We keep getting asked for a proper home for cockatiels and lovebirds that isn't just a box on a table. I want a dome-top bird cage on its own rolling stand, with a shelf underneath for feed and a roof that opens into a play area with a perch. Figure on 20,000 a year. It should cost us under $45 to make, so we can sell it at about $139. It ships knocked down, with no piece over 900 mm long, and the customer puts it together at home with ordinary hand tools.

It has to roll through a 700 mm doorway whichever way the wheels point, and stay under 1,650 mm tall with the roof open. Keep it under 12 kg. It mustn't go over on a 10 degree slope. Give the birds at least 400 mm square inside, with the main perch 0.9 to 1.2 m off the floor, level with someone sitting down. No gap around the birds over 17 mm with everything shut. A perch takes 20 N at its middle and the shelf takes 50 N. The main door needs a clear opening of at least 190 x 320 mm. These birds learn to undo simple catches, so no single push or lift of a beak may open a door. There are two food cups, at least 0.3 litre each, filled without reaching in among the birds. The floor has to come out for washing with the birds still inside. They chew everything, so no zinc inside the cage.

We're an ordinary household-goods factory: machining, a press shop, plastics moulding, welding, tube and wire work, woodworking, plating and paint lines. Casting, extrusion, springs, wheels and fasteners come from the usual suppliers nearby.

# The design

**What the birds and the doorway fix**

The birds weigh about a newton each, so the 20 N on a perch is really a hand leaning on it. Beaks matter more. I allow 3 N of prying on each of two neighbouring bars. The other hard limits are the 17 mm gap, the 700 mm doorway and the 1,650 mm height.

I take steel wire at 17 mm pitch. With 2 mm bars the gap is 15 mm. The longest free bar is in the roof, 194 mm between welds. Treated as a straight bar with fixed ends, it moves 3 × 194³ / (192 × 205,000 × 0.785) = 0.7 mm, so two pried apart open to 16.4 mm. Bars of 1.5 mm would start at 15.5 mm and open to about 20 mm. So bars are 2 mm, and the cross and edge wires that carry them are 3 mm.

Stainless wire would settle the chewing question, but the $45 rules it out for a whole cage. Zinc plating is cheap and forbidden. That leaves mild steel S235, powder coated 80 µm thick after welding. Stainless is kept for the cups, the screws of their holders and the small springs.

**A cage that packs flat**

A cage welded in one piece would be about 475 x 465 x 813 mm, or 0.18 m³ of mostly air. I split it into four flat walls and two curved roof halves. The tallest wall is 813 mm.

Screws at the corners would mean many small fasteners for the customer to line up. Instead the front and back have rails at three heights that end in hooks bent 16 mm down, which enter wire loops on the sides. The corner posts stand in eyes on the sides' foot rails. These joints are bent from wire that is there anyway, which serves the cost. They do not hold a side up, because it can drop off its hooks. The roof cures that: its rails hook over the front and back arches, four spring clips join it to the sides, and two more join the halves at the crown.

**A roof that becomes a perch**

One large flap, hinged 46 degrees up the dome and reaching the matching point opposite, would be 323 mm across. Upright, it would reach 1,331 + 323 = 1,654 mm, over the limit, and it could hold only one end of a perch. Two flaps meeting at the crown reach 1,498 mm and face each other. They swing 82 degrees on to wire stops, and a 426 mm beech perch drops between them.

Each end of the perch has a slot that straddles a flap bar and a notch that sits on a cross wire, so it holds the flaps both apart and together. With 20 N at its middle, each flap takes 10 N. The cross wire then stands 44 mm outside the hinge, and the stops bear 24 mm from the hinge, so they push with 10 × 44 / 24 = 18 N. The flap's two eyes balance this with about 7 N each, mostly outward. Taking the hinge wire alone between the arches, 7 N × 82 mm / 2.65 mm³ gives about 216 MPa. A 2.5 mm wire would see over 370 MPa, above the 235 MPa of S235, so it is 3 mm. When shut, a wire clasp on one flap snaps over the other.

**Doors, latches and cups**

Every door hinges on its own rails, whose ends curl round a 3 mm upright. That saves buying hinges. U-shaped loops at the other edge lap the fixed bar, so a door cannot swing inward. The lowest rails sit 2.5 mm clear above the sill, to allow for sag.

A spring catch opens with one push. My bolt is one bent wire with a hooked nose and a hanging handle. The handle's weight keeps the nose down behind a kink in the fixed bar. To open it, you turn the handle half a turn and then slide it 15 mm. It needs no spring.

The cups ride on the inside of two small side doors and swing out with them. A cup 91 mm across inside and about 70 mm deep holds 0.45 litre. Each is drawn from 0.5 mm stainless 304, and its rim is rolled until the cut edge faces the wall.

**A floor that leaves the birds in**

The grate and the tray slide out at the front on separate runners. With the tray out, the grate's 15 mm gaps keep the birds in. With the grate out, about 11 mm remains between the tray and the front wall. The grate's bars run front to back, the way it slides, so they do not catch on the wall's wire ends. The tray is polypropylene, injection moulded with a 2 mm wall.

**The stand**

The main perch height sets the stand: the frame's top is at 582 mm, which puts the inner perch at 1,021 mm. The frame is mitred 20 x 15 x 1.2 mm tube, 478 mm square, directly under the cage's bottom wires.

A single 8 mm rod per leg would be strong enough, but it would meet the frame at one place and could twist. I use two 6 mm rods, spread to two sides of the frame and drawn together at the foot. At 10.4 kg plus 5 kg on the shelf, a leg takes 38 N. With its wheel trailing outward, the floor pushes up 99 mm outside the neck, where the rods meet the frame. That gives 38 × 99 / (2 × 21.2) = 89 MPa there, before counting the shelf, which ties the legs together.

The shelf is a grid of 3.5 mm wire. It hangs by its corners, so a spread load of 50 N reaches them through the four edge wires, 12.5 N each. That gives 12.5 × 445 / 8 = 695 N·mm, or about 165 MPa in an edge wire.

**Making it**

At 20,000 a year, wire is cut from coil, bent on CNC benders and resistance welded in jigs. Crossing wires therefore lie in two layers. Brackets and lugs are blanked from DC01 sheet. The clips and buckles are formed from 301 spring strip. Frame and legs are MIG welded. Hinge eyes have 0.5 mm of play all round for the powder, and they are closed before coating. Casters, screws, nuts and weld nuts are bought.

**Putting it together**

The customer fits the casters to the legs, then screws the legs to the frame and the shelf to the legs. Then the back, front and sides are hooked together, and the inner perch is tilted in. One roof half goes on, then the top perch, then the other half, then six clips. Only now is the cage lifted on to the stand and buckled down. Grate and tray slide in, and the cups go in last, through the open roof.

**Check against the brief**

- Doorway, 700 mm: met. With the casters turned to their worst it is 2 × (250 + 52) = 604 mm wide.
- Height, 1,650 mm: met, 1,498 mm.
- Longest piece, 900 mm: met, 813 mm.
- Mass, 12 kg: about 8.7 kg by estimate, to be weighed. The specification allows 10.4 kg.
- 10 degree slope: met. With the wheels turned in they stand 229 mm from the middle, so the centre of mass could be 1,296 mm up. Even the cage's mid-height with its roof open is only 1,040 mm.
- Inside, 400 mm square: met, 452 x 458 mm.
- Main perch height: met, 1,021 mm.
- Gaps, 17 mm: met. The widest are about 16.5 mm, beside the kinks in the bars that the latches hold. Prying adds 3 × 127³ / (192 × 205,000 × 0.785) = 0.2 mm there, so the welding jigs must keep the spacing within 0.3 mm, to be measured on the first panels.
- Perch, 20 N at its middle: the main perch sees only 3 MPa and rests beside full-height bars. The top perch puts about 216 MPa in the hinge wire by the sum above, close under the 235 of S235. The stops also load that wire through the roof bars, which the sum leaves out, so this is to be tested.
- Shelf, 50 N: met for a spread load by the sum above; a load in one spot is to be tested. At the middle it would double the bending in the edge wires, to about 330 MPa, over the 235 of S235. The other wires share some of this, so the whole grid has to be worked out first, and its wire thickened if it stays over.
- Main door: met, 218 x 374 mm.
- Latches: each of the three doors needs two different moves. Whether a clever bird manages both is to be tested. The roof, if it counts as a door, misses this, since its clasp opens with one pull. Before release it must get a second lock that opens by another move.
- Cups: met, 0.45 litre, filled with the small door swung out.
- Floor out with birds in: met, if grate and tray come out one at a time.
- No zinc inside: met. Zinc is only on the stand's rivet nuts and caster hardware, and a bird loose on the floor could reach the caster nuts and the stems' collars below them, so these must change to stainless.
- Home assembly with hand tools: to be tried with customers.
- Cost, $45: not costed; parts, labour and packing have to be priced before release. Painted mild steel, bent-in hinges and hooks, and springless latches serve it.

There are weak spots, of which I accept the first and third. The last bay of the roof at each gable is only 9 mm wide, out of step with the rest. With 20 N at the very end of the top perch, the same sum gives about 430 MPa in the hinge wire, above S235's yield; two birds there are far below that, but a leaning hand is not. So that wire must grow to 4 mm, which brings it to about 180 MPa, and the flaps' eyes must grow with it. Fitting the perch means springing a flap outward by hand. The roof clasp needs only one pull, about 7 N by estimate, still to be tested. And the cage must not be lifted before its roof is clipped on. A customer may well do so and have a side fall on his feet, so before release each side must get a catch that holds it on its hooks as soon as it is hung. The model does not yet have these catches, the roof's second lock, the 4 mm hinge wire or the stainless caster parts.

design.py (build123d, millimetres) builds the pieces and their assembly, and ends with product, the parts list, where each made piece names the folder of its shop programs. Its other words: bodies: what moves as one, the first standing still; joins: how the copies of a body hold; joints: a tree, each at 0 in the pose drawn; stops: copies that meet at the end of a range; rolls: how it runs on the floor; order: each copy with the way it comes from, and how far; show: about six seconds of the product at work; along: threaded on before the wire is fixed; carries: the load of its use; yearly: how many are made in a year; spec: the ratings, loads, sizes and flows of such a product; turn: leaves its place by turning; aside: pushed off its place meanwhile. Part 1 of 2:

FILE: design.py
"""Dome-top bird cage of welded wire, with an opening roof, on a rolling stand."""
from math import asin, atan, atan2, cos, degrees, hypot, radians, sin, sqrt, tan

from build123d import *


BAR, RAIL, ROD = 2, 3, 6                # upright bars, cross and edge wires, leg rods
PITCH = 17
SET_DOWN = 0.3                          # crossed wires sink into each other as they are resistance welded
LAYER = (BAR + RAIL) / 2 - SET_DOWN     # between the centres of a bar and the rail welded across it
RAIL_LAYER = RAIL - SET_DOWN            # likewise for two rails
ARCH_LAYER = LAYER + 0.05               # the bars cross the arch on the slant, and sink in less
TRIM = 1.5                              # a wire's end past its last weld
PLAY = 0.5                              # in eyes, with room for the powder coat
BAR_BEND, RAIL_BEND, BLANK_R = 3, 4, 3      # wire bends; corners of flat stampings
RAIL_EYE, BAR_EYE = RAIL + PLAY, (BAR + RAIL) / 2 + PLAY
EYE_TAIL = RAIL / 2                     # closes an eye, so that no claw catches in it
FLUSH = RAIL_LAYER - LAYER              # an upright of rail wire stands so far behind the plane of the bars

# Walls; heights are above the floor
CORNER = 13.5 * PITCH                   # corner posts from the middle, and the dome's radius
GRID = [(n - 12.5) * PITCH for n in range(26)]
ARCH_GRID = GRID[13:]
END_WALL, SIDE_WALL = CORNER - ARCH_LAYER, CORNER + RAIL - LAYER
POST_Y = END_WALL - FLUSH
DECK, DOME = 582, 1164                  # top of the stand, centre of the dome
SLOT, SILL, LOW_RAIL, HIGH_RAIL, LINTEL = 636.5, 773, 893, 1020, 1150
BACK_RAILS, HOOK_RAILS = (595, 634, 718), (LOW_RAIL, HIGH_RAIL, LINTEL)
DOME_RAIL, DOME_RAIL_LENGTH = 1274, 304
# The walls pack flat: hooks on the front and back drop into loops on the sides, and the posts into the foot rails' eyes
HOOK_AT, HOOK_DROP, HOOK_ABOVE, FOOT_RISE, FOOT_RAMP, POST_LAP = CORNER + RAIL + RAIL_EYE, 16, 5, 6, 8, 9
LOOP_OBLONG, LOOP_TAIL = 1, 0.5
SIDE_FOOT, SIDE_LAP, FEED_SILL, FEED_LINTEL, SIDE_TOP = DECK + RAIL / 2, BACK_RAILS[2] - HOOK_ABOVE, LOW_RAIL - HOOK_ABOVE, 1012, LINTEL - HOOK_ABOVE

# Doors: the fixed bars at latch and hinge, and the heights of the outer rails
DOOR_KEEPER, DOOR_HINGE = GRID[6], GRID[19]
FEED_KEEPER, FEED_HINGE = GRID[14], GRID[23]
STEP = RAIL + 0.3                       # an eye above the rail that carries it
SILL_GAP = 2.5                          # a door swings clear of its sill, though it sags in its eyes
DOOR_LOW, DOOR_HIGH = SILL + RAIL + SILL_GAP, 1145
FEED_LOW, FEED_HIGH = FEED_SILL + RAIL + SILL_GAP, 1004     # the lower eye steps down and sits on the sill
DOOR_LOOP, FEED_LOOP, LOOP_LEG, LOOP_LAP = 18, 11, 46, 6
JOGGLE, DOOR_FLOAT = 9, 1               # the door can lift so far on its hinge bar
DOOR_Y = FLUSH - RAIL_EYE + LAYER

# Latches
LATCH_Z = 944
PLATE_LENGTH, PLATE_HEIGHT, PLATE_T, PLATE_R = 40, 22, 1, 0.8
PLATE_AT, PLATE_CORNER, STRAP_SLOPE, WINDOW = 2 * PITCH, 1, 60, (28, 11)
BOLT_ROOM = RAIL + 1
BOLT_Y = DOOR_Y - BAR / 2 - BOLT_ROOM / 2
NOSE_AT, NOSE, HANDLE_WIDTH, HANDLE_DROP, HANDLE_RETURN, HANDLE_OUT = -4.5, 13, 38, 33, 17, 3.2
BOLT_TRAVEL = 15.4
KEEPER_OUT, KEEPER_BELOW, KEEPER_ABOVE = 9, 3, 15

# Cups and holders
CUP_D, CUP_DEPTH, CUP_FOOT_R = 92, 70, 8
CUP_T, CUP_BEAD_R, CUP_BEAD_WRAP = 0.5, 1.5, 300        # the rim is rolled under until its edge faces the wall
HOLDER_RING_D, HOLDER_AT, HOLDER_Z, RING_RISE = 96, 7 * PITCH, 988, 1
RING_FLAT = 30                          # welded along the plate
CUP_RISE = sqrt((CUP_BEAD_R + CUP_T + RAIL / 2)**2 - ((HOLDER_RING_D - CUP_D) / 2 - CUP_BEAD_R)**2)      # the bead lies on the ring
HOLDER_LENGTH, HOLDER_HEIGHT, HOLDER_T, CLAMP_T, HOLDER_SCREWS = 90, 14, 4, 2, 4 * PITCH        # the plate is tapped one diameter deep
M4, M4_CLEAR, M6, M6_CLEAR, M8 = 4, 4.5, 6, 6.6, 8

# Roof; angles rise from the eaves to the crown
ROOF_RAIL_R, ROOF_BAR_R = CORNER + RAIL, SIDE_WALL
STOP_BAR_R = ROOF_RAIL_R - RAIL_LAYER
ROOF_EDGE, CROWN_RAIL_START = 223.5, 152
ROOF_HALF, ROOF_HOOK = CORNER + RAIL_EYE, 12            # the rails hook down over the arches and keep them from leaning out
CLIP_SPAN, CLIP_WIDTH, CLIP_T, CLIP_R = 10, 12, 0.5, 2
CLIP_LEG = [(-(RAIL + CLIP_T) / 2, 2.7), (10.1, 2.2), (12.4, 0.6), (15.4, 2.2)]         # back, shoulder, barb and lead-in, from the first rail
EAVES, EAVES_CLIP, CROWN_CLIP = SIDE_TOP + CLIP_SPAN, 10 * PITCH, 12 * PITCH
HINGE_ANGLE, FLAP_LOW, FLAP_CROSS, FLAP_EAR, FLAP_TIP = 46, 50, 82.7, 87, 89
CROWN_ANGLE = 90 - degrees(asin(CLIP_SPAN / 2 / ROOF_RAIL_R))
FLAP_HINGE_R = ROOF_RAIL_R - RAIL_EYE
FLAP_RAIL_R = FLAP_HINGE_R + RAIL_LAYER
FLAP_BAR_R = FLAP_RAIL_R - LAYER
FLAP_EDGE = GRID[21] + (BAR + RAIL) / 2 + 0.8           # the flap's eyes lie outside two roof bars, with end play
FLAP_GRID = [(n - 7.5) * FLAP_EDGE / 8.5 for n in range(16)]
FLAP_TOP_HALF, FLAP_EAR_HALF, EAR_R = 141, 171, 8.5
FLAP_OPEN = 82                          # past centre, on its stops
FLAP_SHUT = FLAP_OPEN - 0.45            # where the ears lie on the roof
STOP_AT, STOP_WIDTH, STOP_ANGLE = GRID[19], 24, 40
CLASP_WIDTH, CLASP_SHUT = 44, 185
CLASP_REACH, CLASP_CREST, CLASP_NOSE, CLASP_TAB = 69, (12, 55.5), (23, 63), (2, 76)       # outward and down from its eyes

# Perches
PERCH_D, PERCH_OVERHANG = 20, 8
PERCH_SLOT, PERCH_SLOT_DEPTH, NOTCH_R = 2.5, 13.5, 2.5
PERCH_TILT, PERCH_PIVOT, PERCH_AWAY = 24, 30, 120

# Grate and tray
DRAWER = 2 * (END_WALL - BAR / 2)       # both are square, and stop at the back bars
GRATE_Z, GRATE_CORNER = 630, 8
BEARERS, PULL_WIDTH, PULL_REACH = (-212, -75, 75), 4 * PITCH, 22
TRAY_TOP, TRAY_DEPTH, TRAY_SKIRT, TRAY_MOUTH, TRAY_DRAFT, TRAY_CORNER = 624, 30, 9, 414, 8, 14
TRAY_WALL, TRAY_EDGE_R, TRAY_FLOOR_R, TRAY_MOUTH_R, TRAY_ROOT_R = 2, 4, 4, 4, 2
RUNNER_HALF, RUNNER_FOOT, RUNNER_REACH = 214, 26, 11

# Stand; a leg's sizes run outward along the diagonal, sideways, and up
FRAME, TUBE_W, TUBE_H, TUBE_R = 478, 20, 15, 1.5
TUBE_WALL = 1.2
TUBE_AT, TUBE_Z = (FRAME - TUBE_W) / 2, DECK - TUBE_H / 2
TAB_BASE, TAB_TOP, TAB_TOE, TAB_HEIGHT, TAB_T, TAB_R = 23, 11, 3, 18, 1.5, 1.5
BUCKLE_AT, BUCKLE_WIDTH, BUCKLE_T, BUCKLE_R, BUCKLE_FOOT, BUCKLE_ROOM = 6 * PITCH, 13, 0.6, 2.4, 15, 3
BUCKLE_WRAP, BUCKLE_LIP, BUCKLE_FLARE = 36, 2.3, 3.5
ROD_AT, SCREW_AT = 160, 176             # along a tube from its middle
LUG_LENGTH, LUG_WIDTH, LUG_T = 36, 18, 2.5
RIVET_HOLE, RIVET_SINK = 9.2, 10.2      # coated, the hole still takes the nut's body of 9; its head lies flush
RIVET_NUT_LENGTH, RIVET_NUT_THREAD = 10.5, 7            # as set
LUG_Z = DECK - TUBE_H - LUG_T
NECK_OUT, NECK_SIDE = (TUBE_AT + ROD_AT) / sqrt(2), (TUBE_AT - ROD_AT) / sqrt(2)
KNEE_OUT, SHIN_OUT, FOOT_OUT, FOOT_SIDE, FOOT_Z = 361, 336, 372, 6.5, 66
KNEE_TOP, KNEE_BOTTOM = (KNEE_OUT, 37.5, 481), (KNEE_OUT, 27.5, 365)
LEG_CORNERS = [(NECK_OUT, NECK_SIDE, 544), KNEE_TOP, KNEE_BOTTOM, (SHIN_OUT, 16, 265), (SHIN_OUT, 10, 172), (FOOT_OUT, FOOT_SIDE, FOOT_Z)]
LEG_RADII = [12, 160, 160, 250, 130, 9]
LEG_RING_D, CASTER_OUT, TOE = 53, 353, 26
SOCKET_D, SOCKET_HEIGHT = 12, 8         # a round M8 weld nut, plugged for coating
SHELF_Z, SHELF_PITCH, SHELF_CELLS, SHELF_LENGTH, SHELF_WIRE, SHELF_SET_DOWN = 194, 44.5, 10, 450, 3.5, 0.25
EAR_LENGTH, EAR_WIDTH, EAR_T, SHELF_SCREW_OUT, EAR_END = 22, 14, 2.5, 322.5, 6
BRACKET_WIDTH, BRACKET_HEIGHT, BRACKET_REACH, BRACKET_TIP, BRACKET_T, BRACKET_R = 27, 26, 20, 14, 2, 2
BRACKET_ROOT = BRACKET_T + BRACKET_R + 2
NUT_AF, NUT_HEX, NUT_TOP, NUT_HEIGHT = 7, 3.2, 6.6, 5       # ISO 10511 M4
DOME_NUT_AF, DOME_NUT_HEX, DOME_NUT_D, DOME_NUT_HEIGHT, DOME_NUT_THREAD = 13, 6.4, 12.3, 16, 9.6       # DIN 1587 M8
BRACKET_Z = SHELF_Z - SHELF_WIRE / 2 - EAR_T - BRACKET_T
WHEEL_D, CASTER_WIDTH, HOOD_WEB, TRAIL, CASTER_TURN = 50, 44, 12, 21, -58
COLLAR_AF, COLLAR_HEIGHT, STEM_LENGTH = 12, 5, 15
COLLAR_Z = FOOT_Z - SOCKET_HEIGHT / 2 - COLLAR_HEIGHT


# ---------------------------------------------------------------- wire and strip

def bent(points, radius=0):
    """Straights through the points, with a bend of the radius (one, or one each) at every corner."""
    points = [Vector(p) for p in points]
    radii = radius if isinstance(radius, list) else [radius] * (len(points) - 2)
    edges, here = [], points[0]
    for before, corner, after, r in zip(points, points[1:], points[2:], radii):
        into, out = (corner - before).normalized(), (after - corner).normalized()
        setback = r * tan(radians(into.get_angle(out)) / 2)
        start, end = corner - into * setback, corner + out * setback
        if (start - here).length > 0.001:
            edges.append(Edge.make_line(here, start))
        edges.append(Edge.make_tangent_arc(start, into, end))
        here = end
    if (points[-1] - here).length > 0.001:
        edges.append(Edge.make_line(here, points[-1]))
    return edges


def wire(d, points, radius=0):
    path = bent(points, radius)
    with BuildPart() as piece:
        with BuildSketch(Plane(path[0] @ 0, z_dir=path[0] % 0)):
            Circle(d / 2)
        sweep(path=Wire(path))
    piece.part.d, piece.part.centre_line = d, path
    return piece.part


def hoop(d, ring_d):
    """A ring, butt welded."""
    with BuildPart() as piece:
        Torus(ring_d / 2, d / 2)
    piece.part.d, piece.part.centre_line = d, [Edge.make_circle(ring_d / 2)]
    return piece.part


def strip(t, width, points, inside_radius, across=(0, 0, 1)):
    """Sheet bent along its middle line."""
    path = bent(points, inside_radius + t / 2)
    with BuildPart() as piece:
        with BuildSketch(Plane(path[0] @ 0, x_dir=across, z_dir=path[0] % 0)):
            Rectangle(width, t)
        sweep(path=Wire(path))
    piece.part.centre_line = path
    return piece.part


def upright(bottom, top, d=BAR):
    return wire(d, [(0, 0, 0), (0, 0, top - bottom + 2 * TRIM)])


def level(length, d=RAIL):
    return wire(d, [(-length / 2, 0, 0), (length / 2, 0, 0)])


def eye(centre, along, across, r, shut=True, tail=EYE_TAIL, oblong=0):
    """Corners of a three-quarter curl on a wire that arrives along one way, r short of the centre across it."""
    centre, along, across, tail = Vector(centre), Vector(along) * (r + oblong / 2), Vector(across) * r, Vector(across) * tail
    if shut:
        return [centre + along - across, centre + along + across, centre - along + across, centre - along - tail]
    return [centre + along - across, centre + along + across * radians(180) + tail]


def wall_loop(end, y, z):
    """Beside a side wall's rail; it is closed on the bender, and oblong for the scatter of the welded panels."""
    return eye((end, y, z), (end / abs(end), 0, 0), (0, y / abs(y), 0), RAIL_EYE, tail=LOOP_TAIL, oblong=LOOP_OBLONG)


def lip(x, y, r, wrap, leg):
    """Corner and tip of a strip that runs along x and curls down from that point."""
    setback = r * tan(radians(wrap / 2))
    return [(x + setback, y), (x + setback + (setback + leg) * cos(radians(wrap)), y - (setback + leg) * sin(radians(wrap)))]


def polar(r, angle, y=0):
    return Vector(r * cos(radians(angle)), y, r * sin(radians(angle)))


def arc(r, start, end):
    """Start, corner and end of an arc about the dome's centre."""
    return [polar(r, start), polar(r / cos(radians(end - start) / 2), (start + end) / 2), polar(r, end)]


def arch_height(x):
    return DOME + round(sqrt(CORNER**2 - x**2) * 2) / 2


# ---------------------------------------------------------------- front and back

def make_arch():
    """The bars are welded across its bow, and the rails across its posts."""
    back = ARCH_LAYER + FLUSH
    half = [(back, DECK), (back, LINTEL + RAIL), (0, DOME - BAR), (0, DOME + CORNER)]
    points = [(-CORNER, y, z - DECK) for y, z in half] + [(CORNER, y, z - DECK) for y, z in half[::-1]]
    return wire(RAIL, points, [RAIL_BEND] * 2 + [CORNER] * 2 + [RAIL_BEND] * 2)


def make_wall_rail():
    return level(2 * (CORNER + TRIM))


def hooked(start, end, drop, radius):
    """A rail whose end is bent down; with no start."""
    first = [(-end, 0, -drop), (-end, 0, 0)] if start is None else [(start, 0, 0)]
    return wire(RAIL, first + [(end, 0, 0), (end, 0, -drop)], radius)


def make_hook_rail():
    return hooked(None, HOOK_AT, HOOK_DROP, RAIL_BEND)


def make_stub_rail():
    return hooked(DOOR_HINGE - TRIM, HOOK_AT, HOOK_DROP, RAIL_BEND)


def make_dome_rail():
    return level(DOME_RAIL_LENGTH)


def make_back_bar(n):
    """The n-th bar from the middle; likewise for the front and above the door."""
    return upright(BACK_RAILS[0], arch_height(ARCH_GRID[n - 1]))


def make_front_bar(n):
    return upright(SLOT, arch_height(ARCH_GRID[n - 1]))


def make_lintel_bar(n):
    return upright(LINTEL, arch_height(ARCH_GRID[n - 1]))


def make_sill_bar():
    return upright(SLOT, SILL)


def keeper(bottom, top):
    """A bar kinked outward round the latch bolt."""
    # It is of rail wire, to bear a pull on the latched door
    low, high = (LATCH_Z + z - bottom + TRIM for z in (-KEEPER_BELOW, KEEPER_ABOVE))
    kink = [(0, 0, low - KEEPER_OUT), (0, -KEEPER_OUT, low), (0, -KEEPER_OUT, high), (0, 0, high + KEEPER_OUT)]
    return wire(RAIL, [(0, 0, 0), *kink, (0, 0, top - bottom + 2 * TRIM)], RAIL_BEND)


def make_front_keeper():
    return keeper(SLOT, arch_height(DOOR_KEEPER))


def make_front_hinge_bar():
    return upright(SLOT, arch_height(DOOR_HINGE), RAIL)


# ---------------------------------------------------------------- sides

def make_side_rail():
    """Its loops take the hooks of the front and back."""
    left, right = (wall_loop(s * (END_WALL + LAYER), -RAIL_EYE, 0) for s in (-1, 1))
    return wire(RAIL, left[::-1] + right, RAIL_EYE)


def make_lap_rail():
    """Its ends lap the posts."""
    return hooked(None, POST_Y + RAIL_EYE, POST_LAP, RAIL_EYE)


def make_foot_rail():
    """It lies on the frame; its eyes are raised, so that the posts stand well through them."""
    ramp = GRID[-1] + RAIL
    left, right = ([(s * ramp, 0, 0), (s * (ramp + FOOT_RAMP), 0, FOOT_RISE), *wall_loop(s * POST_Y, RAIL_EYE, FOOT_RISE)] for s in (-1, 1))
    return wire(RAIL, left[::-1] + right, RAIL_EYE)


def make_side_bar():
    return upright(SIDE_FOOT, SIDE_TOP)


def make_lower_side_bar():
    return upright(SIDE_FOOT, FEED_SILL)


def make_upper_side_bar():
    return upright(FEED_LINTEL, SIDE_TOP)


def make_side_keeper():
    return keeper(SIDE_FOOT, SIDE_TOP)


def make_side_hinge_bar():
    return upright(SIDE_FOOT, SIDE_TOP, RAIL)


def make_runner():
    half = [(RUNNER_HALF, 0), (RUNNER_HALF - RUNNER_FOOT, 0), (RUNNER_HALF - RUNNER_FOOT - RUNNER_REACH, RUNNER_REACH)]
    return wire(RAIL, [(-x, y) for x, y in half] + half[::-1], RAIL_BEND)


# ---------------------------------------------------------------- doors, about their hinge bars

def door_rail(points, radii, shut):
    curl = eye((0, 0, points[-1][1]), (1, 0, 0), (0, 1, 0), RAIL_EYE, shut)
    return wire(RAIL, [(x, -RAIL_EYE, z) for x, z in points] + curl, radii + [RAIL_EYE] * 3)


def joggle(step):
    """Corners of a step in a rail, between the door's last bar and its eye."""
    return [(-2 * JOGGLE + BAR, 0), (-JOGGLE + BAR, step)]


def looped_rail(span, loop, shut, corners=()):
    """The loop laps the keeper bar and stops the door from swinging inward."""
    tip = -span - LOOP_LAP
    return door_rail([(tip + LOOP_LEG, loop), (tip, loop), (tip, 0), *corners], [abs(loop) / 2] * 2 + [RAIL_BEND] * len(corners), shut)


def joggled_rail(step, shut):
    """The eye steps past the wall's rail, which locates the door up and down."""
    start = DOOR_KEEPER - DOOR_HINGE + PITCH - TRIM
    return door_rail([(start, 0), *joggle(step)], [RAIL_BEND] * 2, shut)


def make_door_top_rail(shut=True):
    return looped_rail(DOOR_HINGE - DOOR_KEEPER, -DOOR_LOOP, shut)


def make_door_bottom_rail(shut=True):
    return looped_rail(DOOR_HINGE - DOOR_KEEPER, DOOR_LOOP, shut)


def make_door_upper_rail(shut=True):
    return joggled_rail(STEP, shut)


def make_door_lower_rail(shut=True):
    return joggled_rail(-STEP - DOOR_FLOAT, shut)


def make_door_bar():
    return upright(DOOR_LOW, DOOR_HIGH)


def make_feeder_rail_a(shut=True):
    return looped_rail(FEED_HINGE - FEED_KEEPER, -FEED_LOOP, shut, joggle(SILL_GAP))


def make_feeder_rail_b(shut=True):
    return looped_rail(FEED_HINGE - FEED_KEEPER, FEED_LOOP, shut, joggle(-SILL_GAP))


def make_feeder_bar():
    return upright(FEED_LOW, FEED_HIGH)


def make_latch_plate():
    """Two straps over the bolt, which runs between them and the door's bars."""
    crest = (BOLT_ROOM + PLATE_T) / 2 * tan(radians(STRAP_SLOPE / 2))
    foot = crest + BOLT_ROOM / tan(radians(STRAP_SLOPE))
    half = [(PLATE_HEIGHT / 2, PLATE_T / 2), (foot, PLATE_T / 2), (crest, PLATE_T / 2 + BOLT_ROOM)]
    hat = strip(PLATE_T, PLATE_LENGTH, [(-x, y) for x, y in half] + half[::-1], PLATE_R)
    with BuildPart() as plate:
        add(hat)
        fillet(plate.edges().filter_by(Axis.Y).filter_by(lambda e: abs(e.center().X) > PLATE_HEIGHT / 2 - 0.1), PLATE_CORNER)
        with BuildSketch(Plane.XZ):
            RectangleRounded(WINDOW[1], WINDOW[0], PLATE_CORNER)
        extrude(amount=PLATE_HEIGHT, both=True, mode=Mode.SUBTRACT)
    plate.part.centre_line = hat.centre_line
    return plate.part


def make_latch_bolt():
    """It passes behind the keeper's kink, and slides back only with its nose up; the handle's weight keeps the nose down."""
    heel = PLATE_AT + PLATE_LENGTH / 2 + HANDLE_OUT
    toe = heel - HANDLE_WIDTH
    shape = [(NOSE_AT, -NOSE), (NOSE_AT, 0), (heel, 0), (heel, -HANDLE_DROP), (toe, -HANDLE_DROP), (toe, HANDLE_RETURN - HANDLE_DROP)]
    return wire(RAIL, [(x, 0, z) for x, z in shape], RAIL_BEND)


# ---------------------------------------------------------------- cups

def holder_strip(t, hole):
    with BuildPart() as piece:
        with BuildSketch():
            RectangleRounded(HOLDER_LENGTH, HOLDER_HEIGHT, BLANK_R)
            with GridLocations(HOLDER_SCREWS, 0, 2, 1):
                Circle(hole / 2, mode=Mode.SUBTRACT)
        extrude(amount=t)
    return piece.part


def make_holder_plate():
    return holder_strip(HOLDER_T, M4)


def make_clamp_strip():
    return holder_strip(CLAMP_T, M4_CLEAR)


def make_holder_ring():
    """Both its ends lie on the plate."""
    r = HOLDER_RING_D / 2
    return wire(RAIL, [(0.1, -r), (r, -r), (r, r), (-r, r), (-r, -r), (-0.1, -r)], [r - RING_FLAT / 2, r, r, r - RING_FLAT / 2])

def cup_line(inward, flange=0):
    """Half the cup's section, so far in from its outside, to its bead or the flange that this is rolled from; z = 0 is the bead's middle."""
    r, z, curl = CUP_D / 2 - inward, inward - CUP_DEPTH, CUP_BEAD_R + inward
    if flange:
        return bent([(0, z), (r, z), (r, curl), (flange, curl)], [CUP_FOOT_R - inward, curl])
    bead = [Vector(r + curl, 0) + Vector(-curl, 0).rotate(Axis.Z, -CUP_BEAD_WRAP * n / 2) for n in range(3)]
    return bent([(0, z), (r, z), (r, 0)], CUP_FOOT_R - inward) + [Edge.make_three_point_arc(*bead)]


def make_cup(flange=0):
    outside, inside = cup_line(0, flange), cup_line(CUP_T, flange)
    with BuildPart() as cup:
        with BuildSketch(Plane.XZ):
            with BuildLine():
                add(outside + inside)
                Line(outside[0] @ 0, inside[0] @ 0)
                Line(outside[-1] @ 1, inside[-1] @ 1)
            make_face()
        revolve(axis=Axis.Z)
    return cup.part


# ---------------------------------------------------------------- roof and flaps, about the dome's centre

TRIM_ANGLE = degrees(TRIM / ROOF_BAR_R)
FLAP_HINGE = polar(ROOF_RAIL_R, HINGE_ANGLE)


def swung(angle):
    return Pos(FLAP_HINGE) * Rot(0, angle, 0) * Pos(-FLAP_HINGE)


def roof_bar(angle, d=BAR, r=ROOF_BAR_R):
    return wire(d, [(r, 0, EAVES - DOME - TRIM), *arc(r, 0, angle + TRIM_ANGLE)[1:]], r)


def make_long_roof_bar():
    return roof_bar(CROWN_ANGLE)


def make_short_roof_bar():
    return roof_bar(HINGE_ANGLE)


def make_stop_bar():
    # The roof bar under a flap's stop is of rail wire, like the stop and the hinge bars, to bear the top perch
    return roof_bar(HINGE_ANGLE, RAIL, STOP_BAR_R)


def make_roof_rail():
    return hooked(None, ROOF_HALF, ROOF_HOOK, RAIL_EYE)


def make_crown_rail():
    return hooked(CROWN_RAIL_START, ROOF_HALF, ROOF_HOOK, RAIL_EYE)


def make_roof_clip():
    """A spring hairpin, pushed on by hand over two rails; its barbs close behind the second."""
    return strip(CLIP_T, CLIP_WIDTH, [(x, -y) for x, y in CLIP_LEG[::-1]] + CLIP_LEG, CLIP_R)


def make_flap_bar():
    return wire(BAR, arc(FLAP_BAR_R, FLAP_LOW - TRIM_ANGLE, FLAP_TIP + TRIM_ANGLE / 2), FLAP_BAR_R)


def make_flap_hinge_bar(shut=True):
    curl = eye(FLAP_HINGE, polar(1, HINGE_ANGLE - 90), polar(1, HINGE_ANGLE), RAIL_EYE, shut)
    return wire(RAIL, arc(FLAP_HINGE_R, FLAP_EAR + TRIM_ANGLE, HINGE_ANGLE)[:2] + curl, [FLAP_HINGE_R] + [RAIL_EYE] * 3)


def make_flap_rail():
    return level(2 * (FLAP_EDGE + TRIM))


def make_flap_loop():
    """Its ears lie on the roof when the flap is shut."""
    # The ends are butt welded between two bars, and drawn just apart
    half = [(FLAP_TIP, 0.1), (FLAP_TIP, FLAP_TOP_HALF), (FLAP_EAR, FLAP_TOP_HALF), (FLAP_EAR, FLAP_EAR_HALF), (FLAP_CROSS, FLAP_EAR_HALF)]
    points = [polar(FLAP_RAIL_R, a, y) for a, y in half + [(a, -y) for a, y in half[::-1]]]
    return wire(RAIL, points, [RAIL_BEND] * 2 + [EAR_R] * 4 + [RAIL_BEND] * 2)


def make_flap_stop():
    """Welded across the flap's rail; its bow lands on a roof bar when the flap is open."""
    bow = (swung(-FLAP_OPEN) * Pos(polar(STOP_BAR_R + RAIL, STOP_ANGLE))).position
    to_rail = polar(FLAP_RAIL_R, FLAP_LOW) - bow
    lean = degrees(atan2(to_rail.Z, to_rail.X) - asin(RAIL_LAYER / to_rail.length))
    end, side = bow + polar(to_rail.length + TRIM, lean), Vector(0, STOP_WIDTH / 2, 0)
    return wire(RAIL, [end - side, bow - side, bow + side, end + side], RAIL_BEND)


def make_roof_clasp(shut=True):
    """Hangs by two eyes; swung over the crown, its noses draw the flaps together and its crests snap under the other flap's wire."""
    # The flaps are the spring, and are drawn rigid
    def leg(y):
        hook = [(out, y, -down) for out, down in ((-BAR_EYE, CLASP_REACH), CLASP_CREST, CLASP_NOSE, CLASP_TAB)]
        return eye((0, y, 0), (0, 0, 1), (1, 0, 0), BAR_EYE, shut)[::-1] + hook
    return wire(BAR, leg(-CLASP_WIDTH / 2) + leg(CLASP_WIDTH / 2)[::-1], BAR_BEND)


# ---------------------------------------------------------------- perches, grate and tray

PERCH_WIRE = (swung(FLAP_OPEN) * Pos(polar(FLAP_RAIL_R, FLAP_CROSS))).position
PERCH_RISE = RAIL / 2 + PERCH_D / 2 - NOTCH_R
INNER_PERCH_HALF, TOP_PERCH_HALF = SIDE_WALL + LAYER + PERCH_OVERHANG, round(PERCH_WIRE.X) + PERCH_OVERHANG


def perch(half):
    """Each end's slot straddles a bar, and its notch drops on a cross wire, so that it is both strut and tie."""
    with BuildPart() as piece:
        Cylinder(PERCH_D / 2, 2 * half, rotation=(0, 90, 0))
        with GridLocations(2 * half, 0, 2, 1):
            Box(2 * PERCH_SLOT_DEPTH, PERCH_SLOT, 2 * PERCH_D, mode=Mode.SUBTRACT)
        with Locations(Plane.XY.offset(-PERCH_D / 2)), GridLocations(2 * (half - PERCH_OVERHANG), 0, 2, 1):
            Cylinder(NOTCH_R, PERCH_D, rotation=(90, 0, 0), mode=Mode.SUBTRACT)
    return piece.part


def make_inner_perch():
    return perch(INNER_PERCH_HALF)


def make_top_perch():
    return perch(TOP_PERCH_HALF)


def make_grate_rim():
    """Its front is bent out through the slot as a pull."""
    # The ends are butt welded between two bars, and drawn just apart
    h = (DRAWER - RAIL) / 2
    half = [(0.1, h), (h, h), (h, -h), (PULL_WIDTH / 2, -h), (PULL_WIDTH / 2, -h - PULL_REACH)]
    radii = [GRATE_CORNER, GRATE_CORNER, RAIL_BEND, GRATE_CORNER]
    return wire(RAIL, half + [(-x, y) for x, y in half[::-1]], radii + radii[::-1])


def make_grate_bearer():
    return level(DRAWER - 2 * RAIL)


def make_grate_bar():
    return level(DRAWER, BAR)


def tray_form(inward):
    """The solid under the tray's top face, or under a face so far inside its wall."""
    with BuildPart() as form:
        with BuildSketch(Plane.XY.offset(-TRAY_SKIRT)):
            RectangleRounded(DRAWER - 2 * inward, DRAWER - 2 * inward, TRAY_CORNER - inward)
        extrude(amount=TRAY_SKIRT - inward, taper=TRAY_DRAFT)
        fillet(form.edges().group_by(Axis.Z)[-1], TRAY_EDGE_R - inward)
    return form.part


def tray_well(outward):
    """The hollow of the tray, or the outside of its pan."""
    with BuildPart() as well:
        with BuildSketch():
            RectangleRounded(TRAY_MOUTH + 2 * outward, TRAY_MOUTH + 2 * outward, TRAY_CORNER + outward)
        extrude(amount=TRAY_DEPTH - TRAY_WALL + outward, dir=(0, 0, -1), taper=TRAY_DRAFT)
        fillet(well.edges().group_by(Axis.Z)[0], TRAY_FLOOR_R + outward)
    return well.part


def make_tray():
    with BuildPart() as tray:
        add(tray_form(0))
        add(tray_form(TRAY_WALL), mode=Mode.SUBTRACT)
        add(tray_well(TRAY_WALL))
        add(tray_well(0), mode=Mode.SUBTRACT)
        fillet(tray.faces().sort_by(Axis.Z)[-1].inner_wires()[0].edges(), TRAY_MOUTH_R)
        fillet(tray.faces().filter_by(Plane.XY).sort_by(Axis.Z)[-2].inner_wires()[0].edges(), TRAY_ROOT_R)
    return tray.part


# ---------------------------------------------------------------- stand

def make_frame_tube():
    with BuildPart() as tube:
        with BuildSketch(Plane.YZ):
            RectangleRounded(TUBE_W, TUBE_H, TUBE_R)
            RectangleRounded(TUBE_W - 2 * TUBE_WALL, TUBE_H - 2 * TUBE_WALL, TUBE_R - TUBE_WALL, mode=Mode.SUBTRACT)
        extrude(amount=FRAME / 2, both=True)
        for s in (-1, 1):
            split(bisect_by=Plane((s * TUBE_AT, 0, 0), z_dir=(-s, -1, 0)))
        with Locations(Plane((0, 0, -TUBE_H / 2), x_dir=(1, 0, 0), z_dir=(0, 0, -1))), GridLocations(2 * SCREW_AT, 0, 2, 1):
            CounterSinkHole(RIVET_HOLE / 2, RIVET_SINK / 2, TUBE_H / 2, 90)
    return tube.part


def make_corner_tab():
    """An angle about its outer corner, each wing cut on the slant."""
    angle = strip(TAB_T, 2 * TAB_HEIGHT, [(TAB_BASE, TAB_T / 2), (TAB_T / 2, TAB_T / 2), (TAB_T / 2, TAB_BASE)], TAB_R)
    with BuildPart() as tab:
        add(angle)
        for plane in (Plane.XZ, Plane.YZ):
            with BuildSketch(plane):
                Polygon((0, 0), (TAB_BASE, 0), (TAB_BASE, TAB_TOE), (TAB_TOP, TAB_HEIGHT), (0, TAB_HEIGHT), align=None)
            extrude(amount=TAB_BASE, both=True, mode=Mode.INTERSECT)
    tab.part.centre_line = angle.centre_line
    return tab.part


def make_base_buckle():
    """Reaches under the frame from inside; its flared lip springs over the side's bottom rail, which is at the origin."""
    r = BUCKLE_R + BUCKLE_T / 2
    top, bottom = (RAIL + BUCKLE_T) / 2, -RAIL / 2 - TUBE_H - BUCKLE_T / 2
    back = FRAME / 2 - TUBE_W - SIDE_WALL - LAYER - BUCKLE_ROOM
    crest, barb = lip(0, top, r, BUCKLE_WRAP, BUCKLE_LIP)
    tip = Vector(barb) + Vector(BUCKLE_FLARE, 0).rotate(Axis.Z, BUCKLE_WRAP)
    return strip(BUCKLE_T, BUCKLE_WIDTH, [(back + BUCKLE_FOOT, bottom), (back, bottom), (back, top), crest, barb, tip], BUCKLE_R)


def leg_rod(side):
    """From the frame down to a toe that lies against the caster's socket."""
    reach = FOOT_OUT - CASTER_OUT
    splay = asin((SOCKET_D + ROD) / 2 / hypot(reach, FOOT_SIDE)) - atan(FOOT_SIDE / reach)
    toe = (FOOT_OUT - TOE * cos(splay), FOOT_SIDE + TOE * sin(splay), FOOT_Z)
    return wire(ROD, [(x, side * y, z) for x, y, z in [(NECK_OUT, NECK_SIDE, LUG_Z), *LEG_CORNERS, toe]], LEG_RADII)


def make_left_leg_rod():
    return leg_rod(-1)


def make_right_leg_rod():
    return leg_rod(1)


def make_leg_ring():
    return hoop(BAR, LEG_RING_D)


def eared_plate(length, width, t, hole, from_end):
    """A flat lug with one hole, which is its origin."""
    with BuildPart() as plate:
        with BuildSketch():
            with Locations((from_end - length / 2, 0)):
                RectangleRounded(length, width, BLANK_R)
            Circle(hole / 2, mode=Mode.SUBTRACT)
        extrude(amount=t)
    return plate.part


def make_leg_lug():
    return eared_plate(LUG_LENGTH, LUG_WIDTH, LUG_T, M6_CLEAR, LUG_WIDTH / 2)


def make_shelf_ear():
    return eared_plate(EAR_LENGTH, EAR_WIDTH, EAR_T, M4_CLEAR, EAR_END)


BRACKET_HOLE = SHIN_OUT - ROD / 2 - SHELF_SCREW_OUT


def make_shelf_bracket():
    """An angle about its outer corner: the upright is welded to both rods, the foot carries the shelf."""
    t = BRACKET_T
    angle = strip(t, BRACKET_WIDTH, [(-BRACKET_REACH, 0, t / 2), (-t / 2, 0, t / 2), (-t / 2, 0, BRACKET_HEIGHT)], BRACKET_R, (0, 1, 0))
    with BuildPart() as bracket:
        add(angle)
        with BuildSketch():
            half = [(0, BRACKET_WIDTH / 2), (-BRACKET_ROOT, BRACKET_WIDTH / 2), (-BRACKET_REACH, BRACKET_TIP / 2)]
            Polygon(*half, *[(x, -y) for x, y in half[::-1]], align=None)
            with Locations((-BRACKET_HOLE, 0)):
                Circle(M4_CLEAR / 2, mode=Mode.SUBTRACT)
        extrude(amount=BRACKET_HEIGHT, mode=Mode.INTERSECT)
    bracket.part.centre_line = angle.centre_line
    return bracket.part


def make_shelf_wire():
    return level(SHELF_LENGTH, SHELF_WIRE)


# ---------------------------------------------------------------- bought parts

def screw(d, length, head_d, head_height, top_d):
    # The head has no recess
    with BuildPart() as piece:
        with BuildSketch(Plane.XZ):
            Polygon((0, -length), (d / 2, -length), (d / 2, 0), (head_d / 2, 0), (head_d / 2, head_height / 3), (top_d / 2, head_height), (0, head_height), align=None)
        revolve(axis=Axis.Z)
    return piece.part


def make_leg_screw():
    return screw(M6, 12, 10.5, 3.3, 4.2)


def make_shelf_screw():
    return screw(M4, 12, 7.6, 2.2, 3)


def make_holder_screw():
    return screw(M4, 8, 8, 3.1, 4.9)


def make_shelf_nut():
    with BuildPart() as nut:
        with BuildSketch():
            RegularPolygon(NUT_AF / 2, 6, major_radius=False)
        extrude(amount=NUT_HEX)
        Cylinder(NUT_TOP / 2, NUT_HEIGHT, align=(Align.CENTER, Align.CENTER, Align.MIN))
        Hole(M4 / 2)
    return nut.part


def make_rivet_nut():
    with BuildPart() as nut:
        Cylinder(RIVET_HOLE / 2, RIVET_NUT_LENGTH, align=(Align.CENTER, Align.CENTER, Align.MIN))
        Cone(RIVET_SINK / 2, RIVET_HOLE / 2, (RIVET_SINK - RIVET_HOLE) / 2, align=(Align.CENTER, Align.CENTER, Align.MIN))
        Hole(M6 / 2)
        Cylinder(M6_CLEAR / 2, 2 * (RIVET_NUT_LENGTH - RIVET_NUT_THREAD), mode=Mode.SUBTRACT)
    return nut.part


def make_caster_nut():
    with BuildPart() as nut:
        Cylinder(DOME_NUT_D / 2, DOME_NUT_HEIGHT, align=(Align.CENTER, Align.CENTER, Align.MIN))
        fillet(nut.edges().sort_by(Axis.Z)[-1], DOME_NUT_D / 2 - 0.2)
        with BuildSketch():
            RegularPolygon(DOME_NUT_AF / 2, 6, major_radius=False)
        extrude(amount=DOME_NUT_HEX)
        Cylinder(M8 / 2, 2 * DOME_NUT_THREAD, mode=Mode.SUBTRACT)
    return nut.part


def make_caster_socket():
    with BuildPart() as nut:
        Cylinder(SOCKET_D / 2, SOCKET_HEIGHT)
        Hole(M8 / 2)
    return nut.part


def make_caster_stem():
    """M8 x 1.25 stem; the caster's stem and hood have their origin on the floor under it."""
    with BuildPart() as stem:
        with BuildSketch(Plane.XY.offset(COLLAR_Z)):
            RegularPolygon(COLLAR_AF / 2, 6, major_radius=False)
        extrude(amount=COLLAR_HEIGHT)
        with BuildSketch(Plane.XY.offset(WHEEL_D / 2 + 8)):
            Circle(M8 / 2)
        extrude(amount=COLLAR_Z + COLLAR_HEIGHT + STEM_LENGTH - WHEEL_D / 2 - 8)
        chamfer(stem.edges().sort_by(Axis.Z)[-1], 1)
    return stem.part


AXLE = Plane((TRAIL, 0, WHEEL_D / 2), x_dir=(1, 0, 0), z_dir=(0, -1, 0))


def make_caster_hood(brake=False):
    r = WHEEL_D / 2
    with BuildPart() as hood:
        with BuildSketch(AXLE):
            Circle(r + 3)
            Circle(r + 1, mode=Mode.SUBTRACT)
            split(bisect_by=Plane.XZ, keep=Keep.BOTTOM)
        extrude(amount=CASTER_WIDTH / 2 - 4, both=True)
        with BuildSketch(AXLE):
            Circle(r + 2)
            split(bisect_by=Plane.XZ, keep=Keep.BOTTOM)
            Circle(8)
            Circle(3.1, mode=Mode.SUBTRACT)
        extrude(amount=HOOD_WEB / 2, both=True)
        with BuildSketch(Plane.XY.offset(r + 4)):
            Circle(HOOD_WEB / 2 + 0.2)
        extrude(amount=COLLAR_Z - r - 4.2)
        with Locations((0, 0, COLLAR_Z)):
            Hole(M8 / 2 + 0.1, COLLAR_Z - r - 8)
        if brake:
            with Locations(AXLE * Rot(0, 0, 52) * Pos(r + 7, 0)):     # the brake's pedal, off; its works are inside
                Box(12, 3.5, HOOD_WEB + 2)
    return hood.part


def make_caster_wheels():
    r, inner, outer = WHEEL_D / 2, HOOD_WEB / 2 + 0.5, CASTER_WIDTH / 2
    with BuildPart() as wheels:
        with BuildSketch():
            with BuildLine():
                Polyline((0, outer), (0, 0), (3, 0), (3, inner), (r, inner), (r, outer - 4))
                RadiusArc((r, outer - 4), (0, outer), -80)
            make_face()
            mirror(about=Plane.XZ)
        revolve(axis=Axis.Y)
    return wheels.part


# ---------------------------------------------------------------- where the copies stand, and what joins them

PLACES, JOINS = {}, []
ALONG_Y, ABOUT_Y = Rot(0, 0, 90), Rot(0, 180, 0)


def put(piece, places):
    """Adds copies of a piece, and gives their names."""
    known = PLACES.setdefault(piece, [])
    known += places
    return [f"{piece}-{n + 1}" for n in range(len(known) - len(places), len(known))]


def join(these, those, how="weld"):
    """Joins each of these to each of those; wires are resistance welded where they cross."""
    JOINS.extend([a, b, how] for a in these for b in those)


def step(copies, way=(0, 0, 1), travel=40):
    return {"put": copies, "from": list(way), "travel": travel}


def way(place, *direction):
    return [round(v, 4) for v in (place * Pos(direction)).position - place.position]


def bars(piece, wall, xs, bottom, y=0):
    return put(piece, [wall * Pos(x, y, bottom - TRIM) for x in xs])


def rails(piece, wall, zs, turn=(0, 0, 0)):
    return put(piece, [wall * Pos(0, -LAYER, z) * Rot(*turn) for z in zs])


def arch_bars(piece, wall, numbers, bottom):
    """Pairs of bars either side of the middle, as one list for the left and one for the right."""
    pairs = [bars(f"{piece} {n}", wall, (-ARCH_GRID[n - 1], ARCH_GRID[n - 1]), bottom) for n in numbers]
    return [p[0] for p in pairs], [p[1] for p in pairs]


BODIES, JOINTS, STOPS = {"cage": []}, [], []


def latch(name, wall, keeper_x, hand, door_bars):
    """Gives the steps that fit the bolt and its plate to a hung door."""
    at = wall * Pos(keeper_x, BOLT_Y, LATCH_Z)
    bolt = put("Latch bolt", [at * Rot(0, 0, 90 - 90 * hand)])
    plate = put("Latch plate", [wall * Pos(keeper_x + hand * PLATE_AT, DOOR_Y - BAR / 2, LATCH_Z) * Rot(0, 90, 0) * Rot(180, 0, 0)])
    join(plate, door_bars[:3])
    BODIES[name] += plate
    BODIES[f"{name} bolt"] = bolt
    JOINTS.append({"name": f"{name} latch", "type": "turn-slide", "on": name, "moves": f"{name} bolt", "at": at.position, "axis": way(wall, hand, 0, 0),
                   "range": {"slide": [0, BOLT_TRAVEL], "turn": sorted([0, -180 * hand])}, "after": {f"{name} latch.turn": -180 * hand}, "holds_by": "hand"})
    return [{"put": bolt, "path": [[0, 0, NOSE], way(wall, hand * 10, 0, 0), way(wall, 0, -30, 0)]}, step(plate, way(wall, 0, -1, 0))]


def door_joint(name, wall, hinge_x, hand, swing):
    JOINTS.append({"name": name, "type": "hinge", "on": "cage", "moves": name, "at": (wall * Pos(hinge_x, FLUSH, LATCH_Z)).position, "axis": [0, 0, hand],
                   "range": [0, swing], "after": {f"{name} latch.slide": BOLT_TRAVEL}, "holds_by": "hand"})


def back_panel():
    wall = Rot(0, 0, 180) * Pos(0, -END_WALL, 0)
    arch, dome = put("Arch", [wall * Pos(0, -ARCH_LAYER, DECK)]), rails("Dome rail", wall, [DOME_RAIL])
    cross = rails("Wall rail", wall, BACK_RAILS) + rails("Hook rail", wall, HOOK_RAILS)
    left, right = arch_bars("Back bar", wall, range(1, 14), BACK_RAILS[0])
    join(arch, cross)
    join(left + right, arch + cross)
    join(left[:9] + right[:9], dome)
    return {"group": "back", "steps": [step(arch), step(cross, (0, 1, 0)), step(left + right, (0, -1, 0)), step(dome, (0, 1, 0))]}

def front_panel():
    wall, out = Pos(0, -END_WALL, 0), (0, -1, 0)
    arch, dome = put("Arch", [wall * Pos(0, -ARCH_LAYER, DECK)]), rails("Dome rail", wall, [DOME_RAIL])
    cross = rails("Wall rail", wall, (SLOT, SILL)) + rails("Hook rail", wall, [LINTEL])
    stubs = [rails("Stub rail", wall, (LOW_RAIL, HIGH_RAIL), (0, 0, turn)) for turn in (180, 0)]
    left, right = arch_bars("Front bar", wall, range(8, 14), SLOT)
    left = bars("Front keeper", wall, [DOOR_KEEPER], SLOT, FLUSH) + left
    right = bars("Front hinge bar", wall, [DOOR_HINGE], SLOT, FLUSH) + right
    above = sum(arch_bars("Lintel bar", wall, range(1, 7), LINTEL), [])
    below = bars("Sill bar", wall, GRID[7:19], SLOT)
    join(arch, cross + stubs[0] + stubs[1])
    join(left, arch + cross + stubs[0])
    join(right, arch + cross + stubs[1])
    join(above, arch + cross[2:])
    join(below, cross[:2])
    join(above + left[:3] + right[:3], dome)

    door_bars = bars("Door bar", wall, GRID[7:19], DOOR_LOW, DOOR_Y)
    heights = {"Door bottom rail": DOOR_LOW, "Door lower rail": LOW_RAIL, "Door upper rail": HIGH_RAIL, "Door top rail": DOOR_HIGH}
    door_rails = [put(piece, [wall * Pos(DOOR_HINGE, FLUSH, z)])[0] for piece, z in heights.items()]
    join(door_bars, door_rails)
    BODIES["door"] = door_bars + door_rails
    door_joint("door", wall, DOOR_HINGE, 1, 134)
    STOPS.append({"joint": "door", "at": 0, "between": [door_rails[-1], left[0]]})
    return {"group": "front", "steps": [
        step(arch), step(cross + stubs[0] + stubs[1], out), step(left + right + above + below, (0, 1, 0)), step(dome, out),
        {"group": "door", "steps": [step(door_rails), step(door_bars, (0, 1, 0))]}, step(["@door"], out),
        *latch("door", wall, DOOR_KEEPER, 1, door_bars)]}


def side_panel(name, hand):
    """The left side (hand 1) or the right (hand -1); both feeder doors are hinged toward the front."""
    wall = Rot(0, 0, -90 * hand) * Pos(0, -SIDE_WALL, 0)
    out, inward, xs, foot = way(wall, 0, -1, 0), way(wall, 0, 1, 0), [hand * x for x in GRID], SIDE_FOOT
    cross = rails("Foot rail", wall, [foot]) + rails("Lap rail", wall, [SIDE_LAP], (90, 0, 0)) + rails("Side rail", wall, (FEED_SILL, FEED_LINTEL, SIDE_TOP))
    full = bars("Side bar", wall, xs[:14] + xs[24:], foot)
    posts = bars("Side keeper", wall, [hand * FEED_KEEPER], foot, FLUSH) + bars("Side hinge bar", wall, [hand * FEED_HINGE], foot, FLUSH)
    below, above = bars("Lower side bar", wall, xs[15:23], foot), bars("Upper side bar", wall, xs[15:23], FEED_LINTEL)
    runners = put("Runner", [wall * Pos(0, LAYER, z) for z in (TRAY_TOP - TRAY_SKIRT - RAIL / 2, GRATE_Z - RAIL)])
    join(full + posts, cross)
    join(below, cross[:3])
    join(above, cross[3:])
    join(full[:2] + full[-2:], runners)

    door = f"{name} feeder"
    door_bars = bars("Feeder bar", wall, xs[15:23], FEED_LOW, DOOR_Y)
    heights = {"Feeder rail A": FEED_HIGH, "Feeder rail B": FEED_LOW} if hand > 0 else {"Feeder rail B": FEED_HIGH, "Feeder rail A": FEED_LOW}
    door_rails = [put(piece, [wall * Pos(hand * FEED_HINGE, FLUSH, z) * Rot(0, 90 - 90 * hand, 0)])[0] for piece, z in heights.items()]
    join(door_bars, door_rails)

    holder = wall * Pos(hand * HOLDER_AT, DOOR_Y, HOLDER_Z)
    ring_at = holder * Pos(0, BAR / 2 + HOLDER_T + (HOLDER_RING_D + RAIL) / 2, RING_RISE)
    plate, ring = put("Holder plate", [holder * Rot(-90, 0, 0) * Pos(0, 0, BAR / 2)]), put("Holder ring", [ring_at])
    clamp = put("Clamp strip", [holder * Rot(90, 0, 0) * Pos(0, 0, BAR / 2)])
    screws = put("Holder screw", [holder * Rot(90, 0, 0) * Pos(s * HOLDER_SCREWS / 2, 0, BAR / 2 + CLAMP_T) for s in (-1, 1)])
    cup = put("Cup", [ring_at * Pos(0, 0, CUP_RISE)])
    join(plate, ring)
    join(cup, ring, "rests")
    BODIES[door] = door_bars + door_rails + plate + ring + clamp + screws + cup
    door_joint(door, wall, hand * FEED_HINGE, hand, 155)
    STOPS.append({"joint": door, "at": 0, "between": [door_rails[0], posts[0]]})
    through_roof = [way(wall, -hand * 45, 100, 0), [0, 0, 600]]
    fit_cup = [{"group": f"{name} holder", "steps": [step(plate), step(ring, inward)]}, {"put": [f"@{name} holder"], "path": through_roof},
               step(clamp, out), step(screws, out), {"put": cup, "path": [[0, 0, 80], *through_roof]}]
    return {"group": name, "steps": [
        step(cross), step(full + posts + below + above, inward), step(runners, inward),
        {"group": door, "steps": [step(door_rails), step(door_bars, inward)]}, step([f"@{door}"], out),
        *latch(door, wall, hand * FEED_KEEPER, hand, door_bars),        # the right one mirrors the left
    ]}, cross, fit_cup


def roof_half(name, turn):
    dome = Rot(0, 0, turn) * Pos(0, 0, DOME)
    inward = way(dome, *polar(-1, HINGE_ANGLE))
    cross = put("Roof rail", [dome * Pos(p) * Rot(0, 90 - angle, 0) * ALONG_Y for p, angle in (((ROOF_RAIL_R, 0, EAVES - DOME), 0), (FLAP_HINGE, HINGE_ANGLE))])
    crown = put("Crown rail", [dome * Pos(polar(ROOF_RAIL_R, CROWN_ANGLE)) * Rot(0, 0, s * 90) for s in (-1, 1)])
    ends = [put("Long roof bar", [dome * Pos(0, s * y, 0) for y in GRID[22:] + [ROOF_EDGE]]) for s in (-1, 1)]
    short = put("Short roof bar", [dome * Pos(0, y, 0) for y in GRID[4:22] if abs(y) != STOP_AT])
    strong = put("Stop bar", [dome * Pos(0, s * STOP_AT, 0) for s in (-1, 1)])
    join(ends[0] + ends[1] + short + strong, cross)
    join(ends[0], crown[:1])
    join(ends[1], crown[1:])

    flap, at = f"{name} flap", dome * swung(FLAP_OPEN)
    inner = put("Flap bar", [at * Pos(0, y, 0) for y in FLAP_GRID])
    outer = put("Flap hinge bar", [at * Pos(0, s * FLAP_EDGE, 0) for s in (-1, 1)])
    rail, loop = put("Flap rail", [at * Pos(polar(FLAP_RAIL_R, FLAP_LOW)) * ALONG_Y]), put("Flap loop", [at])
    stops = put("Flap stop", [at * Pos(0, s * STOP_AT, 0) for s in (-1, 1)])
    join(inner + outer, rail + loop)
    join(stops, rail)
    BODIES[flap] = inner + outer + rail + loop + stops
    JOINTS.append({"name": flap, "type": "hinge", "on": "cage", "moves": flap, "at": (dome * Pos(FLAP_HINGE)).position, "axis": way(dome, 0, -1, 0),
                   "range": [0, FLAP_SHUT], "after": {"top perch": PERCH_AWAY}, "holds_by": "hand"})
    STOPS.extend([{"joint": flap, "at": 0, "between": [stops[0], strong[0]]}, {"joint": flap, "at": FLAP_SHUT, "between": [loop[0], ends[0][0]]}])
    return {"group": f"{name} roof", "steps": [
        step(cross), step(ends[0] + ends[1] + short + strong, inward), step(crown),
        {"group": flap, "steps": [step(rail + loop), step(inner + outer, way(dome, -1, 0, 0))]},
        step([f"@{flap}"], way(at, *polar(-1, HINGE_ANGLE))), step(stops, way(dome, 1, 0, 0))]}, crown


def leg(n, turn):
    at = Rot(0, 0, turn)
    out = way(at, 1, 0, 0)
    rods = put("Left leg rod", [at]) + put("Right leg rod", [at])
    taper = (KNEE_TOP[1] - KNEE_BOTTOM[1]) / (KNEE_TOP[2] - KNEE_BOTTOM[2])
    ring_z = KNEE_BOTTOM[2] + ((LEG_RING_D + BAR + ROD) / 2 * hypot(1, taper) - KNEE_BOTTOM[1]) / taper
    ring = put("Leg ring", [at * Pos(KNEE_OUT, 0, ring_z) * Rot(0, 90, 0)])
    socket = put("Caster socket", [at * Pos(CASTER_OUT, 0, FOOT_Z)])
    bracket = put("Shelf bracket", [at * Pos(SHIN_OUT - ROD / 2, 0, BRACKET_Z)])
    holes = [at * Rot(0, 0, s * 45) * Pos(TUBE_AT, -s * SCREW_AT, LUG_Z) * Rot(0, 0, -s * 90) for s in (-1, 1)]
    lugs = put("Leg lug", holes)
    join(rods, ring + socket + bracket)
    JOINS.extend([rod, lug, "weld"] for rod, lug in zip(rods, lugs))
    put("Leg screw", [hole * ABOUT_Y for hole in holes])
    put("Shelf screw", [at * Pos(SHELF_SCREW_OUT, 0, SHELF_Z - SHELF_WIRE / 2)])
    put("Shelf nut", [at * Pos(SHELF_SCREW_OUT, 0, BRACKET_Z) * ABOUT_Y * Rot(0, 0, 30)])

    caster = Pos((at * Pos(CASTER_OUT, 0, 0)).position) * Rot(0, 0, CASTER_TURN)
    axle, kind = caster * Pos(AXLE.origin), "Brake caster" if out[1] > 0 else "Caster"
    stem, hood, wheels = put(f"{kind} stem", [caster]), put(f"{kind} hood", [caster]), put(f"{kind} wheels", [axle])
    nut = put("Caster nut", [at * Pos(CASTER_OUT, 0, FOOT_Z + SOCKET_HEIGHT / 2)])
    BODIES.update({f"swivel {n}": hood, f"wheel {n}": wheels})
    JOINTS.extend([{"name": f"swivel {n}", "type": "hinge", "on": "cage", "moves": f"swivel {n}", "at": (caster * Pos(0, 0, WHEEL_D - 5)).position, "axis": [0, 0, 1]},
                   {"name": f"wheel {n}", "type": "hinge", "on": f"swivel {n}", "moves": f"wheel {n}", "at": axle.position, "axis": way(axle, 0, 1, 0)}])
    return {"group": f"leg {n}", "steps": [step(rods), step(ring, out), step(socket, (0, 0, -1)), step(bracket, way(at, -1, 0, 0)), step(lugs),
                                           step(stem + hood + wheels, (0, 0, -1)), {"put": nut, "path": [[0, 0, 8], way(at, -40, 0, 0)]}]}, out


QUARTERS = [Rot(0, 0, 90 * n) for n in range(4)]

# Frame; the stand is MIG welded
tubes = put("Frame tube", [q * Pos(0, -TUBE_AT, TUBE_Z) for q in QUARTERS])
tabs = put("Corner tab", [q * Pos(TUBE_R - FRAME / 2, TUBE_R - FRAME / 2, DECK) for q in QUARTERS])
rivet_nuts = put("Rivet nut", [q * Pos(s * SCREW_AT, -TUBE_AT, DECK - TUBE_H) for q in QUARTERS for s in (-1, 1)])
for n, tube in enumerate(tubes):
    join([tube], [tubes[n - 1]])
    join([tabs[n]], [tube, tubes[n - 1]])
    join([tube], rivet_nuts[2 * n:2 * n + 2], "crimp")
legs = [leg(n + 1, 45 + 90 * n) for n in range(4)]

# Shelf
shelf_grid = [(n - SHELF_CELLS / 2) * SHELF_PITCH for n in range(SHELF_CELLS + 1)]
shelf_low = put("Shelf wire", [Pos(x, 0, SHELF_Z) * ALONG_Y for x in shelf_grid])
shelf_high = put("Shelf wire", [Pos(0, y, SHELF_Z + SHELF_WIRE - SHELF_SET_DOWN) for y in shelf_grid])
ears = put("Shelf ear", [q * Rot(0, 0, -45) * Pos(SHELF_SCREW_OUT, 0, BRACKET_Z + BRACKET_T) for q in QUARTERS])
join(shelf_low, shelf_high)
join(ears[:2], shelf_low[-1:])
join(ears[2:], shelf_low[:1])

# Walls; the roof keeps the front and back from lifting out of the sides
back, front = back_panel(), front_panel()
(left, left_rails, left_cup), (right, right_rails, right_cup) = side_panel("left", 1), side_panel("right", -1)
join(right_rails[:1], tubes[1:2], "rests")
join(left_rails[:1], tubes[3:], "rests")
